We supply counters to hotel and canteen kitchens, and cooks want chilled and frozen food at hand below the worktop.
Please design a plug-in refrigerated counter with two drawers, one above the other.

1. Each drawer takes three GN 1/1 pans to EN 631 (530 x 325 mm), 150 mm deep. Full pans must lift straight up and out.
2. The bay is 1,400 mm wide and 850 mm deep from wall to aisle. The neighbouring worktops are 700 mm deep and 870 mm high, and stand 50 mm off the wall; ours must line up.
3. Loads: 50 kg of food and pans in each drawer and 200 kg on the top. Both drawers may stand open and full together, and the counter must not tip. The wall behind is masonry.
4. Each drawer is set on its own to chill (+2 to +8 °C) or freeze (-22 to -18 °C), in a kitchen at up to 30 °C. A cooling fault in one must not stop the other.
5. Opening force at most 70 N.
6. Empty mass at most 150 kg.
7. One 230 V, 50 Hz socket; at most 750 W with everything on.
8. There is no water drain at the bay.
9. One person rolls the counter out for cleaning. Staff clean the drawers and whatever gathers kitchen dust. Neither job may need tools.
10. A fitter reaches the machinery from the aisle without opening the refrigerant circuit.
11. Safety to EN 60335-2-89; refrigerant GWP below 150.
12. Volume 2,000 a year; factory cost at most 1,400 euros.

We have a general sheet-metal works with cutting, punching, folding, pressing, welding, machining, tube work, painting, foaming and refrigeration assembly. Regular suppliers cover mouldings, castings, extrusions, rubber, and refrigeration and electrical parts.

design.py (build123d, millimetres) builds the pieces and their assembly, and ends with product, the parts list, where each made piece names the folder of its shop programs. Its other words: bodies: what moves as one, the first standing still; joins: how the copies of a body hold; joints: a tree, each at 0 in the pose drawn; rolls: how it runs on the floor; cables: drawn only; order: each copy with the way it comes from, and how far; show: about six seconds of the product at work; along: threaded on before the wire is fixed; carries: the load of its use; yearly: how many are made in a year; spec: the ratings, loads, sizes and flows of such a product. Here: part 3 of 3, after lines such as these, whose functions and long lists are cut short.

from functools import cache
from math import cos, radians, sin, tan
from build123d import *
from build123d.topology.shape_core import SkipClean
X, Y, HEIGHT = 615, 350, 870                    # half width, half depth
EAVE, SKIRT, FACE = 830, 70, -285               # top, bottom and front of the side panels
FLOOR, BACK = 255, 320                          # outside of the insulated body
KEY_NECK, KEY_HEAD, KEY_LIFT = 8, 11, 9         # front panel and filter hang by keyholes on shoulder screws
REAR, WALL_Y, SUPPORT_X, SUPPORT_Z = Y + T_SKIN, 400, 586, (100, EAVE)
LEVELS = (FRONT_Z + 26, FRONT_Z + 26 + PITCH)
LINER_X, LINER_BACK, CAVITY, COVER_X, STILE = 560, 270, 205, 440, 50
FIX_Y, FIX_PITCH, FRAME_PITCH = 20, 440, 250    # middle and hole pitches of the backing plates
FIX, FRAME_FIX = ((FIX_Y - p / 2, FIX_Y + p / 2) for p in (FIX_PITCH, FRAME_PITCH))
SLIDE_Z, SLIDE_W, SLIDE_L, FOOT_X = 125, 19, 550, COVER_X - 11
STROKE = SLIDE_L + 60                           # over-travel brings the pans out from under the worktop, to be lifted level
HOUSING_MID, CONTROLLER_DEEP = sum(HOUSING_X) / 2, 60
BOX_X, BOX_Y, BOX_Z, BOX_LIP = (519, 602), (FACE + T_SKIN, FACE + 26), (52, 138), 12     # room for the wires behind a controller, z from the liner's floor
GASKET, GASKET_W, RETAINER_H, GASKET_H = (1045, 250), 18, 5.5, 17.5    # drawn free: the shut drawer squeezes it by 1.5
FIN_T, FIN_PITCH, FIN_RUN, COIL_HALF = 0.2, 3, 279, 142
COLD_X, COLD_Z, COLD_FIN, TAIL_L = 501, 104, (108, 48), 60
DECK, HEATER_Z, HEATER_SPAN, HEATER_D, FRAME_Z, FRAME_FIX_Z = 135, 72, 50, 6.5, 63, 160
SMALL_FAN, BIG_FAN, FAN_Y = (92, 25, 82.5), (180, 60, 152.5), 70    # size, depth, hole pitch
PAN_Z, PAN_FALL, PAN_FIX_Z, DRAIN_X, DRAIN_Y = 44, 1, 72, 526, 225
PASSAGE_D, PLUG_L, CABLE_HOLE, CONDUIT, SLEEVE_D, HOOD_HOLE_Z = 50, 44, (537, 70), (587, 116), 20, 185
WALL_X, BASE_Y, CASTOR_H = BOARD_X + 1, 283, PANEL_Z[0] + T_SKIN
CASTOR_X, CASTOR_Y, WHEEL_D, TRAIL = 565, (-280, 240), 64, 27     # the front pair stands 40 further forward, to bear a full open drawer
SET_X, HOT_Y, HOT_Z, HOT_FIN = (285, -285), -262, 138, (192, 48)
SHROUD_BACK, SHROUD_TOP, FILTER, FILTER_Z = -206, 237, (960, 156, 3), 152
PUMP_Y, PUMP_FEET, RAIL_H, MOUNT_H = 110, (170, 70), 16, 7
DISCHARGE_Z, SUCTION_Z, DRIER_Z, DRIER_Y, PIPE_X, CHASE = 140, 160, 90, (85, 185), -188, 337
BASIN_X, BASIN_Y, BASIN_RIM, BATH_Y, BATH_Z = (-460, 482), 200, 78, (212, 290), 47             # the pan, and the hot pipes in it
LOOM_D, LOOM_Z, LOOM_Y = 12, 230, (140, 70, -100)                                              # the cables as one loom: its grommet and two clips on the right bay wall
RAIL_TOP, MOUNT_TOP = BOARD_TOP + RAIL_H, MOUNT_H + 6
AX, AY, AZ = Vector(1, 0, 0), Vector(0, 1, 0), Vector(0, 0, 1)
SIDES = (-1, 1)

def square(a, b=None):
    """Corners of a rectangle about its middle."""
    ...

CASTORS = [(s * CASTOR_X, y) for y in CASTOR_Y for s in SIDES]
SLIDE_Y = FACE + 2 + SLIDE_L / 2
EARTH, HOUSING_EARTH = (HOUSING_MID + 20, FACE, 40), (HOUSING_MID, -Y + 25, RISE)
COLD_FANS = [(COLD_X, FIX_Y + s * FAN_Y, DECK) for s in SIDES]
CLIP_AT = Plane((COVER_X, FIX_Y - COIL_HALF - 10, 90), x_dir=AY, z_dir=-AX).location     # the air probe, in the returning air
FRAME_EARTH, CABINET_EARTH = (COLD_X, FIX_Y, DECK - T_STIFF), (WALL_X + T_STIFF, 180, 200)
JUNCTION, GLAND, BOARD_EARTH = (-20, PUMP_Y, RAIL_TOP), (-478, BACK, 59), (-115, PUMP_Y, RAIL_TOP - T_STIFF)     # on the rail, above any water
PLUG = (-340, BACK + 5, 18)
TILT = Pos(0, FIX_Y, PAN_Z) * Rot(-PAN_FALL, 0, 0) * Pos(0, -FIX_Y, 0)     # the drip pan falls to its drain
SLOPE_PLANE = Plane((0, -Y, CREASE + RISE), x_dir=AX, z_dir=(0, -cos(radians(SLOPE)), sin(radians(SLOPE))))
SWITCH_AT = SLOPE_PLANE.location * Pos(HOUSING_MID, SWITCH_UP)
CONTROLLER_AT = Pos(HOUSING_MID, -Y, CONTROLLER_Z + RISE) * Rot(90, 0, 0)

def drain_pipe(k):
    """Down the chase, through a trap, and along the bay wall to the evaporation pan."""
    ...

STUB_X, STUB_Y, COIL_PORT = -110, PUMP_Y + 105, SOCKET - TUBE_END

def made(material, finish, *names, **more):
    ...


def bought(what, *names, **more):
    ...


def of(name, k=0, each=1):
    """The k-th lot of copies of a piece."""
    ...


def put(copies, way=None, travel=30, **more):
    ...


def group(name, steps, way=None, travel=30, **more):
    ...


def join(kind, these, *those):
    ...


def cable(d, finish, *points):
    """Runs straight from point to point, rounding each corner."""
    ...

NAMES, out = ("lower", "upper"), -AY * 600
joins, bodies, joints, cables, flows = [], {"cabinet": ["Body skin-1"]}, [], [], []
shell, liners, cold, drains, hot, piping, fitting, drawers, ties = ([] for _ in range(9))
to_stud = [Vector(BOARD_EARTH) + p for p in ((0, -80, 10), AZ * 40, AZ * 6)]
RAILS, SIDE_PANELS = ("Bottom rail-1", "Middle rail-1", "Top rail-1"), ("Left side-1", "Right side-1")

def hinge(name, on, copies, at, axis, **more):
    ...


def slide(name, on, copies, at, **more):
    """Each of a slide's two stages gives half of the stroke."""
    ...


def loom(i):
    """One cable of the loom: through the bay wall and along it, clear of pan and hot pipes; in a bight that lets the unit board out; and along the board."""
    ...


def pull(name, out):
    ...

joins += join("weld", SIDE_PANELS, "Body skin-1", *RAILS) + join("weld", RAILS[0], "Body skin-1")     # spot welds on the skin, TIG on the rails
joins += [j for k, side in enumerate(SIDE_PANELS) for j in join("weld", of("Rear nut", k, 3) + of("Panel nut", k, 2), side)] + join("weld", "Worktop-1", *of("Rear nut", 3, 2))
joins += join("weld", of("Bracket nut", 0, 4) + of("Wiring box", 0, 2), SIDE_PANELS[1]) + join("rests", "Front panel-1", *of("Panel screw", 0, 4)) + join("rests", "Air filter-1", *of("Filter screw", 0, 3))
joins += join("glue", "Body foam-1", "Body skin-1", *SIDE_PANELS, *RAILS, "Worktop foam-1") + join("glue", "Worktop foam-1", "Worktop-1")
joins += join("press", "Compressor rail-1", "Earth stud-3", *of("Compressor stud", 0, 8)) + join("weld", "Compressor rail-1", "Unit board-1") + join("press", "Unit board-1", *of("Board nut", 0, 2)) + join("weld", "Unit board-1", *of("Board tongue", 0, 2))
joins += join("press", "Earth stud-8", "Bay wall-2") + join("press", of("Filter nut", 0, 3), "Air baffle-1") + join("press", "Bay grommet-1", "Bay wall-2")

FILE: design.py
for k, level in enumerate(LEVELS):
    name, up, n, s = NAMES[k], AZ * level, f"-{k + 1}", SIDES[k]
    Name = name.title()
    suction, thin, sleeve, hose, drain = (f"{Name} {p}-1" for p in ("suction line", "capillary", "pipe sleeve", "drain hose", "drain pipe"))

    # Base, spot welded; the pads are fillet welded
    channel, pads = ("Left channel-1", "Right channel-1")[k], [f"Castor pad-{k + i}" for i in (1, 3)]
    joins += join("weld", channel, *pads, "Bay wall" + n, SIDE_PANELS[k]) + join("weld", "Bay wall" + n, "Body skin-1")
    shell += group(f"base {k + 1}", [put(channel), put(pads, AZ), put("Bay wall" + n, -AX * s), *[put("Earth stud-8", AX)] * k], -AZ, 250)

    joins += join("press", "Tie nut" + n, "Back support" + n)
    ties += group(f"support {k + 1}", [put("Back support" + n), put("Tie nut" + n, -AZ)], AY) + [put(of("Rear screw", k, 3), AY), put("Wall bracket" + n, AY, 50), put("Tie screw" + n, AZ)]

    # Liner, spot welded; with its stile block and breaks it is lowered into the shell, pushed up to the face and foamed in
    plates, breaks = of("Backing plate", k, 6) + ["Frame plate" + n], of("Long break", k, 2) + of("Short break", k, 2)
    on_roof, on_wall = [plates[2], *plates[4:6]], [plates[3], plates[6]]
    joins += join("weld", "Liner roof" + n, "Fan hood" + n, "Liner" + n) + join("weld", "Liner" + n, "Liner corner" + n)
    joins += join("glue", "Liner" + n, *plates[:2], *on_wall) + join("glue", "Liner roof" + n, *on_roof) + join("glue", plates, "Body foam-1")
    joins += join("glue", "Body foam-1", "Liner" + n, "Liner roof" + n, "Conduit" + n, *breaks[:2], breaks[3]) + join("glue", "Stile foam" + n, "Liner corner" + n, breaks[2]) + join("snap", "Rail plug" + n, RAILS[k])
    for bar, sheet, face in zip(breaks, ("Liner roof", "Liner", "Liner corner", "Liner"), (RAILS[k + 1], RAILS[k], *SIDE_PANELS[::-1])):
        joins += join("glue", bar, sheet + n, face)
    joins += join("glue", "Frame heater" + n, *RAILS[k:k + 2])
    lowered = [AY * 32, AZ * 600]
    liners += [put("Frame heater" + n, path=lowered)] + group(f"{name} liner", [
        put("Liner" + n), put(plates[0], -AX), put(plates[1], -AZ), put(on_wall, AX), put("Liner corner" + n, AZ, 220),
        *group(f"{name} roof", [put("Liner roof" + n), put("Fan hood" + n, -AZ), put(on_roof, AZ)], AZ, 90), put("Stile foam" + n, -AY, 60), put(breaks[:2], -AY), put(breaks[2:], -AY)], path=lowered)
    liners += [put("Conduit" + n, -AY, 620)]

    pins, bends = of("Hairpin", k, 4), of("Return bend", k, 3)
    joins += join("crimp", ["Evaporator fins" + n, "Evaporator frame" + n], *pins) + join("press", "Evaporator fins" + n, "Coil probe" + n, "Thermal cut-out" + n) + join("clamp", "Air probe" + n, "Probe clip" + n)
    joins += join("solder", bends[0], pins[0], pins[2]) + join("solder", bends[1], pins[1], pins[3]) + join("solder", bends[2], pins[2], pins[3])
    joins += join("solder", "Inlet bush" + n, pins[1]) + join("solder", "Outlet tail" + n, pins[0]) + join("solder", suction, thin, "Compressor" + n) + join("solder", thin, "Filter drier" + n)
    joins += join("crimp", "Inlet coupling" + n, "Inlet bush" + n, thin) + join("crimp", "Outlet coupling" + n, "Outlet tail" + n, suction) + join("clamp", "Drain clip" + n, drain)
    joins += join("glue", sleeve, suction) + join("weld", "Drain spout" + n, "Drip pan" + n) + join("press", hose, "Drain spout" + n, drain) + join("press", "Wall grommet" + n, "Body foam-1")
    joins += join("press", of("Hood grommet", k, 2), "Fan hood" + n) + join("press", hose, "Body foam-1") + join("press", "Evaporator frame" + n, f"Earth stud-{k + 6}", "Heater nut" + n, *of("Fan nut", k, 4))
    into_chamber = [-AX * 150, out]
    cold += [put(grommet, path=[-AY * 15 * e, -AZ * 60, *into_chamber]) for grommet, e in zip(of("Hood grommet", k, 2), SIDES)]
    cold += group(f"{name} drip pan", [put("Drip pan" + n), put("Drain spout" + n, -AZ)], path=into_chamber) + [put(of("Pan screw", k, 2), path=into_chamber)]
    cold += group(f"{name} evaporator", [
        put("Evaporator frame" + n), put([f"Earth stud-{k + 6}", *of("Fan nut", k, 4)], -AZ), put("Heater nut" + n, AY), put(f"Earth nut-{k + 6}", AZ), put("Evaporator fins" + n, -AX, 120),
        put(pins, -AY, 330), put(bends, AY), put(["Inlet bush" + n, "Outlet tail" + n], AY), put(["Inlet coupling" + n, "Outlet coupling" + n], AY),
        put("Thermal cut-out" + n, -AY, 45), put("Coil probe" + n, AY, 45)], path=into_chamber) + [put(of("Frame screw", k, 2), path=into_chamber)]
    # Heater and fans go in and out from the drawer's side, with the evaporator in its place
    cold += [put("Defrost heater" + n, path=into_chamber), put("Heater screw" + n, path=[-AY * 45, AZ * 15, *into_chamber]),
             put(of("Evaporator fan", k, 2) + of("Evaporator impeller", k, 2), path=[-AX * 150, -AY * 650]), put(of("Evaporator fan screw", k, 4), path=[AZ * 30, *into_chamber])]
    for i, at in enumerate(COLD_FANS):
        hinge(f"{name} fan {i + 1}", "cabinet", of("Evaporator impeller", 2 * k + i), Vector(at) + up, AZ)
    drains[:0] = [put(hose, AY, 100), put(drain, AY, 140), put("Drain clip" + n, -AX), put("Drain screw" + n, -AX)]      # the upper one first
    # The capillary is soldered along the straight suction tube, and both are sleeved and then coiled together
    piping += [put("Wall grommet" + n, AY, 60)] + group(f"{name} pipes", [put(suction), put(thin, -AY, 8), put(sleeve, along=suction)], AY, 200)

    # Condensing set
    pins, bends, x = of("Hairpin", k + 2, 4), of("Return bend", k + 2, 3), SET_X[k]
    joins += join("crimp", ["Condenser fins" + n, "Condenser shroud" + n], *pins) + [j for i in range(3) for j in join("solder", bends[i], *pins[i:i + 2])]
    joins += join("solder", "Discharge line" + n, pins[3], "Compressor" + n) + join("solder", "Liquid line" + n, pins[0], "Filter drier" + n) + join("press", of("Rubber mount", k, 4), "Compressor" + n)
    joins += join("clamp", "Drier clip" + n, "Filter drier" + n) + join("clamp", of("Pipe foot", k, 2), "Discharge line" + n) + join("glue", of("Pipe foot", k, 2), "Evaporation pan-1")
    hot += [put(of("Pipe foot", k, 2), AZ, 50)]
    hot += group(f"{name} condenser", [put("Condenser shroud" + n), put("Condenser fins" + n, -AY, 60), put(pins, AX, 330), put(bends, -AX), put("Liquid line" + n, -AX), put("Filter drier" + n, AY),
                                       put("Drier clip" + n, AY, 70), put(["Condenser fan" + n, "Condenser impeller" + n], AY), put(of("Condenser fan screw", k, 4), AY)], AZ, 60)
    hot += [put(of("Shroud screw", k, 2), -AZ), put("Drier screw" + n, AZ, 50), *group(f"{name} compressor", [put("Compressor" + n), put(of("Rubber mount", k, 4), -AZ)], AZ),
            put(of("Mount washer", k, 4), AZ), put(of("Mount nut", k, 4), AZ), put("Discharge line" + n, path=[-AX * 9, AZ * 50, AY * 30, AZ * 170])]
    hinge(f"{name} condenser fan", "cabinet", ["Condenser impeller" + n], (x, SHROUD_BACK, HOT_Z), AY)

    flows += [{"of": "propane", "bar": 20, "in": (x + STUB_X - 5, PUMP_Y, DISCHARGE_Z), "out": (x, STUB_Y + 4, SUCTION_Z), "bore": 0.6},
              {"of": "water", "bar": 0, "in": (TILT * Pos(DRAIN_X, DRAIN_Y, -3)).position + up, "out": Vector(drain_pipe(k)[0][-1]) + AZ * 5, "bore": 7}]

    # Evaporator cover, slides and controls
    outer, middle, inner, screws = of("Slide outer", k, 2), of("Slide middle", k, 2), ["Left slide inner" + n, "Right slide inner" + n], of("Left slide screw", k, 2) + of("Right slide screw", k, 2)
    joins += join("press", of("Cover nut", k, 2), "Evaporator cover" + n) + join("press", "Control bracket" + n, "Earth stud" + n) + join("press", "Cable grommet" + n, "Stile foam" + n)
    joins += join("snap", "Control housing" + n, "Switch" + n, "Controller" + n) + join("press", "Control housing" + n, f"Earth stud-{k + 4}")
    feet, sides = of("Cover screw", k, 4), of("Housing screw", k, 4)
    fitting += group(f"{name} cover", [put("Evaporator cover" + n), put(of("Cover nut", k, 2), AX)], path=[-AX * 4, out]) + [put(feet[:2], path=[AZ * 20, out]), put(feet[2:], path=[-AZ * 20, out])]
    fitting += group(f"{name} probe", [put("Probe clip" + n), put("Air probe" + n, AY)], path=[-AX * 20, out]) + [put("Clip screw" + n, path=[-AX * 20, out])]
    fitting += [put("Air guide" + n, path=[-AZ * 2, out]), put(of("Guide screw", k, 4), path=[-AZ * 50, out])]
    for i, way in enumerate((AX, -AX)):
        fitting += [put([outer[i], middle[i], inner[i]], -AY, 600), put(screws[2 * i:2 * i + 2], path=[way * 60, out])]
    fitting += group(f"{name} bracket", [put("Control bracket" + n), put("Earth stud" + n, AY)], -AY) + [put(of("Bracket screw", k, 2), -AY), put("Earth nut" + n, -AY), put("Cable grommet" + n, -AY, 60)]
    fitting += group(f"{name} controls", [put("Control housing" + n), put(f"Earth stud-{k + 4}", -AZ), put(f"Earth nut-{k + 4}", AZ),
                                          put(["Switch" + n, "Lit rocker" + n], SLOPE_PLANE.z_dir), put(["Controller" + n, *of("LED digit", k, 2), *of("Status lamp", k, 2)], -AY, 70)], -AY, 80)
    fitting += [put(sides[:2], -AX), put(sides[2:], AX)]
    hinge(f"{name} switch", "cabinet", ["Lit rocker" + n], (SWITCH_AT * Pos(0, 0, -1)).position + up, AX, range=[0, 16], holds_by=["Lit rocker" + n, "Switch" + n])

    grooves, seals, magnets = ([c for size in ("Long", "Short") for c in of(f"{size} {p}", k, 2)] for p in ("retainer", "gasket", "magnet"))
    plates = of("Front plate", k, 2)
    joins += join("glue", "Inner panel" + n, "Drawer skin" + n, *plates, *grooves) + join("glue", "Drawer foam" + n, "Drawer skin" + n, "Inner panel" + n, *plates)
    joins += join("rests", "Tray" + n, *inner) + join("weld", seals[:2], *seals[2:])
    joins += [j for seal, *mates in zip(seals, grooves, magnets) for j in join("press", seal, *mates)]
    filled = [step for seal, magnet, way in zip(seals, magnets, (AX, AX, AZ, AZ)) for step in group(seal, [put(seal), put(magnet, way, GASKET[0])], AY)]
    drawers += group(f"{name} drawer", [
        put("Inner panel" + n), put(plates, -AY), put("Drawer skin" + n, -AY, 60), put("Drawer foam" + n, in_place="poured"), put(grooves[:2], AY), put(grooves[2:], AY),
        *group(f"{name} gasket", filled, AY), put("Tray" + n, AY), put(of("Front screw", k, 4), path=[AY * 60, AZ * 220])], path=[AZ * 6, out])
    slide(f"{name} left runner", "cabinet", middle[:1], (-LINER_X, SLIDE_Y, level + SLIDE_Z))
    slide(f"{name} right runner", "cabinet", middle[1:], (COVER_X, SLIDE_Y, level + SLIDE_Z), after={f"{name} drawer": STROKE / 2})
    slide(f"{name} drawer", f"{name} left runner", [p + n for p in ("Tray", "Drawer skin", "Inner panel", "Drawer foam")] + grooves + seals + magnets + inner + plates + of("Front screw", k, 4),
          (-LINER_X, SLIDE_Y, level + SLIDE_Z))

    def at(*p):
        return Vector(p) + up

    def terminal(i):
        return [(CONTROLLER_AT * Pos(8 * i - 28, -8, -CONTROLLER_DEEP)).position + up + AY * y for y in (0, 18)]

    def stile(dx, dz, *hood):
        """Through the stile into the evaporator's chamber; and on through the hood as far as y."""
        x, z, turn = CABLE_HOLE[0] + dx, CABLE_HOLE[1] + dz, FIX[0] - 18 - dz
        return [at(x, FACE + 13, z), at(x, turn, z), *[at(x, v, HOOD_HOLE_Z + dz) for y in hood for v in (turn, y)]]

    def to_bay(lane):
        """Through the conduit, down the chase and on in the loom."""
        x, z = CONDUIT[0] + 4 * lane, CONDUIT[1] + (2 if lane else -4)
        down, back = CONDUIT[0] - 6 + 6 * lane, BACK + 8 + 14 * k
        return [at(x, FACE + 13, z), at(x, back, z), at(down, back, z - 30), (down, back, LOOM_Z + 6 * s), *loom(3 * k + lane + 1)]

    poles = [(SWITCH_AT * Pos(u, v, -18)).position + up for u, v in square(9, 16)]
    behind, pump = -SLOPE_PLANE.z_dir * 8, Vector(x + 120, PUMP_Y, RAIL_TOP + MOUNT_H + 75)
    heater = [at(COLD_X + i * HEATER_SPAN / 2, FIX_Y - COIL_HALF - 30, HEATER_Z) for i in SIDES]
    cut_out, coil_probe = (at(COLD_X, FIX_Y + e * (COIL_HALF + 4), COLD_Z) for e in SIDES)
    air_probe, box_top, earth = (CLIP_AT * Pos(-15, 10, 4)).position + up, Vector(JUNCTION) + (30 * s, 0, 45), at(*EARTH) - AY * 6
    supply = [poles[0] + behind, *[at(CABLE_HOLE[0], FACE + y, BOX_Z[1] - 10) for y in (-8, 13)], *to_bay(-1), box_top + (0, -70, 30), box_top + AZ * 30, box_top]
    window = [earth, *[at(HOUSING_MID, FACE + y, BOX_Z[0] + 10) for y in (-8, 13)]]
    heater_earth, tape = at(COLD_X, FIX_Y - COIL_HALF - 1, HEATER_Z), [at(BOX_X[0] - 1, FACE + 1.6, sum(BOX_Z) / 2 + 2 * i) for i in SIDES]
    cables += [
        cable(5, "black rubber", poles[0], *supply),                                                                                   # sheath and live core
        cable(2, "blue plastic", poles[2], poles[2] + behind, *supply),                                                                # neutral core, in that sheath
        cable(2, "brown plastic", poles[1], poles[1] + behind, *terminal(1)[::-1]),                                                    # switched live
        cable(2, "blue plastic", poles[3], poles[3] + behind, *terminal(2)[::-1]),                                                     # switched neutral
        cable(5, "black rubber", *terminal(3), *to_bay(1)[:None if k else -3], pump + (20, -70, -40), pump + AX * 20, pump),          # compressor, with its earth
        cable(4, "black rubber", pump - AZ * 15, pump + (15, 0, -15), (pump.X + 15, SHROUD_BACK + 30, HOT_Z), (x + BIG_FAN[0] / 2, SHROUD_BACK + 30, HOT_Z)),  # condenser fan
        *[cable(3, "black rubber", *terminal(4), *stile(4 * i - 2, -1, y), at(553, y, 172), at(553, y, DECK + 12), at(u + SMALL_FAN[0] / 2, y, DECK + 12))
          for i, (u, y, _) in enumerate(COLD_FANS)],                                                                                   # circulation fans
        cable(2, "brown plastic", *terminal(5), *stile(-5.5, -2), cut_out - AY * 45, cut_out),                                         # defrost live
        cable(2, "brown plastic", cut_out - AZ * 2, cut_out + (0, -40, -2), heater[0] - AY * 20, heater[0]),
        cable(2, "blue plastic", *terminal(2), *stile(5.5, -2), heater[1] - AY * 20, heater[1]),                                       # defrost neutral
        cable(2.5, "grey plastic", *terminal(6), *stile(-2, -4.5, coil_probe.Y + 45), coil_probe + AY * 45, coil_probe),
        cable(2.5, "grey plastic", *terminal(7), *stile(2, -4.5), air_probe + (20, -40, -10), air_probe + (20, -8, -10), air_probe + (0, -8, -10), air_probe - AY * 8, air_probe),
        *[cable(1.2, colour, *terminal(i + 1), end + (6, 10, 0), end + AX * 6, end) for i, (colour, end) in enumerate(zip(("brown plastic", "blue plastic"), tape))],  # frame heater
        cable(2, "green plastic", *window, *to_bay(0), *to_stud),                                                                      # earth
        cable(2, "green plastic", *window, *stile(0, -6), heater_earth - AY * 40, heater_earth),                                       # the heater's own earth lead
        cable(2, "green plastic", earth, earth - AY * 24, at(*HOUSING_EARTH) + AZ * 30, at(*HOUSING_EARTH) + AZ * 6),                  # housing
        cable(2, "green plastic", *window, *stile(0, 2, FIX_Y), at(*FRAME_EARTH) + AZ * 30, at(*FRAME_EARTH) + AZ * 6),                # evaporator, liner and tray
    ]

plug, inlet, earth = Vector(PLUG), Vector(JUNCTION) + (0, 35, 20), Vector(BOARD_EARTH) + AZ * 6
cables += [cable(8, "black rubber", inlet, (inlet.X, BASIN_Y - 12, inlet.Z), (inlet.X - 60, BASIN_Y - 12, GLAND[2]), (GLAND[0], BASIN_Y - 12, GLAND[2]),
                 Vector(GLAND) + AY * 45, (GLAND[0] + 30, BACK + 45, plug.Z), plug - AX * 40, plug),
           cable(2, "green plastic", Vector(JUNCTION) + (-50, 20, 20), earth + (0, 20, 14), earth),
           cable(2, "green plastic", Vector(CABINET_EARTH) - AX * 6, Vector(CABINET_EARTH) - AX * 25, *loom(6)[1:], *to_stud)]

castors = []
for i, (x, y) in enumerate(CASTORS):
    fork, wheel = f"Braked fork-{i + 1}" if i < 2 else f"Castor fork-{i - 1}", f"Castor wheel-{i + 1}"
    hinge(f"swivel {i + 1}", "cabinet", [fork], (x, y, CASTOR_H), AZ)
    hinge(f"wheel {i + 1}", f"swivel {i + 1}", [wheel], (x - TRAIL, y, WHEEL_D / 2), AY)
    castors += [put([f"Castor plate-{i + 1}", fork, wheel], -AZ), *[put(of("Castor screw", i, 4)[j::2], path=[-AZ * 15, AY * 30 * SIDES[j], -AZ * 60]) for j in (0, 1)]]

rivets = of("Worktop rivet", 0, 8)
order = [
    put("Body skin-1"), *group("left side", [put(SIDE_PANELS[0]), put(of("Rear nut", 0, 3), -AY), put(of("Panel nut", 0, 2), AY)], -AX, 80),
    *group("right side", [put(SIDE_PANELS[1]), put(of("Rear nut", 1, 3), -AY), put(of("Panel nut", 1, 2) + of("Bracket nut", 0, 4), AY), put(of("Wiring box", 0, 2), AY)], AX, 180),
    *[put(rail, -AY) for rail in RAILS], *shell, *liners, put("Body foam-1", in_place="poured"), put(of("Rail plug", 0, 2), -AY), *castors,
    *group("worktop", [put("Worktop-1"), put(of("Rear nut", 3, 2), -AY), put(of("Stiffener", 0, 2), -AZ, 50), put(rivets[:4], -AX), put(rivets[4:], AX), put("Worktop foam-1", in_place="poured")], AZ), *cold, *drains,
    put("Bay grommet-1", -AX), put(of("Loom clip", 0, 2), -AX), put(of("Loom screw", 0, 2), -AX),
    *group("refrigeration unit", [
        put("Unit board-1"), put(of("Board tongue", 0, 2), -AZ), put(of("Board nut", 0, 2), AZ), *group("rail", [put("Compressor rail-1"), put(["Earth stud-3", *of("Compressor stud", 0, 8)], -AZ)], AZ),
        put("Evaporation pan-1", AZ, 50), put(of("Basin rivet", 0, 2), AY), *hot,
        *group("baffle", [put("Air baffle-1"), put(of("Filter nut", 0, 3), AY)], AZ, 230), put(of("Baffle rivet", 0, 2), -AY), put(of("Baffle screw", 0, 2), -AY), put(of("Filter screw", 0, 3), -AY),
        put("Junction box-1", AZ), put(of("Junction screw", 0, 2), AZ), put("Loom clip-3", AZ), put("Loom screw-3", AZ), put("Earth nut-3", AZ), put("Cable gland-1", AY), put("Gland nut-1", -AY, 10)], -AY, 680),
    put(of("Board screw", 0, 2), -AZ, 15), put("Earth nut-8", -AX), *piping, *fitting, put(of("Panel screw", 0, 4), -AY),
    *[put(piece, path=[AZ * KEY_LIFT, -AY * 80]) for piece in ("Air filter-1", "Front panel-1")],
    put("Rear cover-1", AY, 40), put(of("Rear screw", 3, 2), AY), *ties, *drawers, put("Mains plug-1", AY)]


def threaded(d, pitch, length):
    return [{"male": True, "d": d, "pitch": pitch, "from": [0, 0, 0], "to": [0, 0, -length]}]


BRUSHED, BLACK = "stainless steel", "black plastic"
CONTROLLER = "refrigeration controller 71 x 29, 230 V 3 W, thermostat with three relays and red LED display"
CASTOR = "swivel castor 64 mm, 250 kg, plate 60 x 60, front pair with side brake"
product = {
    "name": "Two-drawer refrigerated counter",
    "yearly": 2000,
    "pieces": {
        **made("stainless steel 304", BRUSHED, "Worktop", "Front panel", "Liner", "Liner roof", "Liner corner", "Air guide", "Fan hood", "Drawer skin", "Tray",
               "Evaporator cover", "Drip pan", "Drain spout", "Lower drain pipe", "Upper drain pipe", "Evaporation pan"),
        **made("stainless steel 430", BRUSHED, "Left side", "Right side", "Bottom rail", "Middle rail", "Top rail", "Castor pad", "Wiring box"),      # magnetic, and not cracked by zinc in a weld
        **made("galvanised steel DX51D", "zinc steel", "Stiffener", "Body skin", "Bay wall", "Left channel", "Right channel", "Unit board", "Board tongue", "Compressor rail",
               "Air baffle", "Condenser shroud", "Back support", "Wall bracket"),
        **made("ABS", "#d8dadc plastic", "Inner panel"),
        **made("steel DC01", "#303032 paint", "Control housing", "Control bracket"),
        **made("foam", "#e6d9a8 plastic", "Worktop foam", "Body foam", "Stile foam", "Drawer foam"),      # rigid polyurethane of 40 kg/m3
        **made("PVC", BLACK, "Long break", "Short break", "Long retainer", "Short retainer", "Conduit"),
        **made("TPE", "black rubber", "Long gasket", "Short gasket"),
        **made("foam", "black rubber", "Wall grommet"),
        **made("aluminium 6061-T6", "aluminium", "Backing plate", "Frame plate", "Front plate"),
        **made("aluminium 5052-H32", "aluminium", "Evaporator frame", "Rear cover"),
        **made("aluminium 3003-H14", "aluminium", "Evaporator fins", "Condenser fins"),
        **made("copper", "copper", "Hairpin", "Return bend", "Inlet bush", "Outlet tail", "Discharge line", "Liquid line", "Lower suction line", "Upper suction line", "Lower capillary", "Upper capillary"),
        **bought("hermetic compressor R290 230 V 150 W with start relay and overload protector", "Compressor", finish="black paint", material="steel", grams=9500),
        **bought("rubber compressor mount 26 x 13 for a 16 mm hole, with steel sleeve", "Rubber mount", finish="black rubber", material="rubber NR"),
        **bought("filter drier 19 x 100, 6 mm to capillary", "Filter drier", finish="copper", material="copper", grams=45),
        **bought("flame-free brass tube coupling 6 to 1.9 mm for R290", "Inlet coupling", finish="brass", material="brass CW617N"),
        **bought("flame-free brass tube coupling 10 to 10 mm for R290", "Outlet coupling", finish="brass", material="brass CW617N"),
        **bought("steel stand-off P-clip 19 mm", "Drier clip", finish="zinc steel", material="steel"),
        **bought("silicone pipe clip 6 mm", "Pipe foot", finish="white plastic", material="silicone"),
        **bought("nylon half saddle clip 10 mm", "Drain clip", finish="white plastic", material="PA6"),
        **bought("self-adhesive anti-condensation tape, self-limiting, 230 V 15 W, double insulated", "Frame heater", finish="aluminium", material="PET", grams=40),
        **bought("axial fan 92 x 92 x 25, 230 V 5 W", "Evaporator fan", "Evaporator impeller", finish=BLACK, material="PBT-GF30 V0"),
        **bought("axial fan 180 x 180 x 60, 230 V 30 W", "Condenser fan", "Condenser impeller", finish="black paint", material="aluminium A380"),
        **bought("mesh air filter 960 x 156 in a frame with keyholes and tab", "Air filter", finish=BLACK, material="PP"),
        **bought("sheathed defrost heater 6.5 mm, 230 V 125 W, with flange, moulded-on leads and earth lead", "Defrost heater", finish=BRUSHED, material="stainless steel 304", grams=120),
        **bought("sealed bimetal thermal cut-out 25 C, 230 V 6 A, cartridge 6 x 30", "Thermal cut-out", finish=BRUSHED, material="stainless steel 304"),

        **bought("NTC temperature sensor 10 k, 6 x 30", "Coil probe", "Air probe", finish=BRUSHED, material="stainless steel 304"),
        **bought("nylon P-clip 6 mm", "Probe clip", finish="white plastic", material="PA6"),

        **bought("nylon P-clip 12 mm", "Loom clip", finish="white plastic", material="PA6"),
        **bought("foam pipe insulation 12 x 6", "Lower pipe sleeve", "Upper pipe sleeve", finish="black rubber", material="foam"),
        **bought("silicone hose 9.6 x 14", "Lower drain hose", "Upper drain hose", finish="white plastic", material="silicone", tube=14),
        **bought("flexible magnet strip 10 x 2.5", "Long magnet", "Short magnet", finish="black rubber", material="rubber"),
        **bought("stainless telescopic ball slide 550 mm with pan-frame hanger, over-travel to 610, 120 kg a pair, buffered end stops, no closer",
                 "Slide outer", "Slide middle", "Left slide inner", "Right slide inner", finish=BRUSHED, material="stainless steel 304"),
        **bought(CASTOR, "Castor plate", "Braked fork", "Castor fork", finish="zinc steel", material="steel"),
        **bought(CASTOR, "Castor wheel", finish="#d5d6bf plastic", material="PA6"),
        **bought("two-pole rocker switch 30 x 22, 250 V 16 A, with green lamp", "Switch", finish=BLACK, material="PA6 V0"),
        **bought("two-pole rocker switch 30 x 22, 250 V 16 A, with green lamp", "Lit rocker", finish="#30d040 plastic", material="PC V0"),
        **bought(CONTROLLER, "Controller", finish="#3c3c40 plastic", material="ABS V0", grams=150),
        **bought(CONTROLLER, "LED digit", finish="#ff2028 plastic", material="PC V0"),
        **bought(CONTROLLER, "Status lamp", finish="#8fb030 plastic", material="PC V0"),
        **bought("junction box 100 x 70 x 45 with terminal block and two slow fuses 5 A, one for each circuit", "Junction box", finish="grey plastic", material="PC V0", grams=150),
        **bought("earthed mains plug 250 V 16 A", "Mains plug", finish=BLACK, material="PVC"),
        **bought("rubber sleeve grommet 20 x 25 with membrane", "Cable grommet", finish="black rubber", material="rubber EPDM"),
        **bought("rubber membrane grommet for a 20 mm hole", "Hood grommet", "Bay grommet", finish="black rubber", material="rubber EPDM"),
        **bought("dome plug for an 8 mm hole", "Rail plug", finish="grey plastic", material="LDPE"),
        **bought("GLAND M16", "Cable gland", finish=BLACK),
        **bought("gland lock nut M16 x 1.5", "Gland nut", finish=BLACK, material="PA6", threads=[{"male": False, "d": 16, "pitch": 1.5, "from": [0, 0, 0], "to": [0, 0, 5]}]),
        **bought("RIVET 2.5x2.5", "Worktop rivet", "Baffle rivet", "Basin rivet", finish=BRUSHED),
        **bought("TAPPING 4.2x9.5", "Clip screw", "Baffle screw", "Shroud screw", "Junction screw", "Condenser fan screw", "Drier screw", "Drain screw", "Loom screw", finish=BRUSHED),
        **bought("TAPPING 3.5x9.5", "Housing screw", finish=BRUSHED),
        **bought("knurled thumb screw DIN 464 M5x10", "Guide screw", "Heater screw", "Tie screw", finish=BRUSHED, material="stainless steel 304", threads=threaded(5, 0.8, 10)),
        **bought("knurled thumb screw DIN 464 M4x8", "Evaporator fan screw", finish=BRUSHED, material="stainless steel 304", threads=threaded(4, 0.7, 8)),
        # screws that carry slides, fronts and panels go in with thread locker
        **bought("flat-head shoulder screw M5, shoulder 8 x 1", "Panel screw", finish=BRUSHED, material="stainless steel 304", threads=threaded(5, 0.8, 6)),
        **bought("flat-head shoulder screw M5, shoulder 8 x 3.2", "Filter screw", finish=BRUSHED, material="stainless steel 304", threads=threaded(5, 0.8, 6)),
        **bought("ISO7380 M5x8", "Right slide screw", "Rear screw", "Bracket screw", finish=BRUSHED),
        **bought("ISO7380 M5x10", "Front screw", "Left slide screw", "Frame screw", "Pan screw", "Cover screw", finish=BRUSHED),
        **bought("ISO4017 M5x8", "Board screw", finish=BRUSHED),
        **bought("weld nut DIN 929 M5", "Rear nut", "Bracket nut", "Panel nut", finish=BRUSHED, material="stainless steel 304", threads=[{"male": False, "d": 5, "pitch": 0.8, "from": [0, 0, -0.7], "to": [0, 0, 4]}]),
        **bought("ISO7380 M6x12", "Castor screw", finish=BRUSHED),
        **bought("CLINCH M5", "Cover nut", "Filter nut", "Board nut", "Heater nut", "Tie nut", finish=BRUSHED), **bought("CLINCH M4", "Fan nut", finish=BRUSHED),
        **bought("STUD M6x25", "Compressor stud"), **bought("ISO7040 M6", "Mount nut"),
        **bought("large washer ISO 7093 M6", "Mount washer", finish="zinc steel", material="steel"),
        **bought("STUD M4x10", "Earth stud", finish=BRUSHED), **bought("ISO4032 M4", "Earth nut", finish=BRUSHED),
    },
    "bodies": bodies,
    "joins": joins,
    "joints": joints,
    "cables": cables,
    "order": order,
    "rolls": {"along": [1, 0, 0], "wheels": [[f"wheel {i}", f"Castor wheel-{i}"] for i in range(1, 5)]},
    # It stands on its castors, with both wall brackets screwed to the wall against tipping; with the two tie screws out, it rolls away for cleaning
    "carries": [{"on": ["Worktop-1"], "newtons": 2400}, {"on": ["Tray-1"], "newtons": 600}, {"on": ["Tray-2"], "newtons": 600}],
    # Size is the cabinet's, less the wheels, controllers and screw heads that stand out; watts is every load at once, 416 while cooling
    "spec": {"size": [2 * X, Y + WALL_Y, HEIGHT], "grams": 150000, "volts": 230, "watts": 666, "flows": flows,
             "hot": dict.fromkeys(of("Defrost heater", 0, 2), 280) | dict.fromkeys(of("Frame heater", 0, 2), 40)},
    "show": [
        {"light": True, "seconds": 0.4},
        {"move": {j["name"]: 720 for j in joints if "fan" in j["name"]}, "seconds": 0.4, "steady": True},
        pull("upper", STROKE), pull("upper", 0), pull("lower", STROKE), pull("lower", 0),
    ],
}
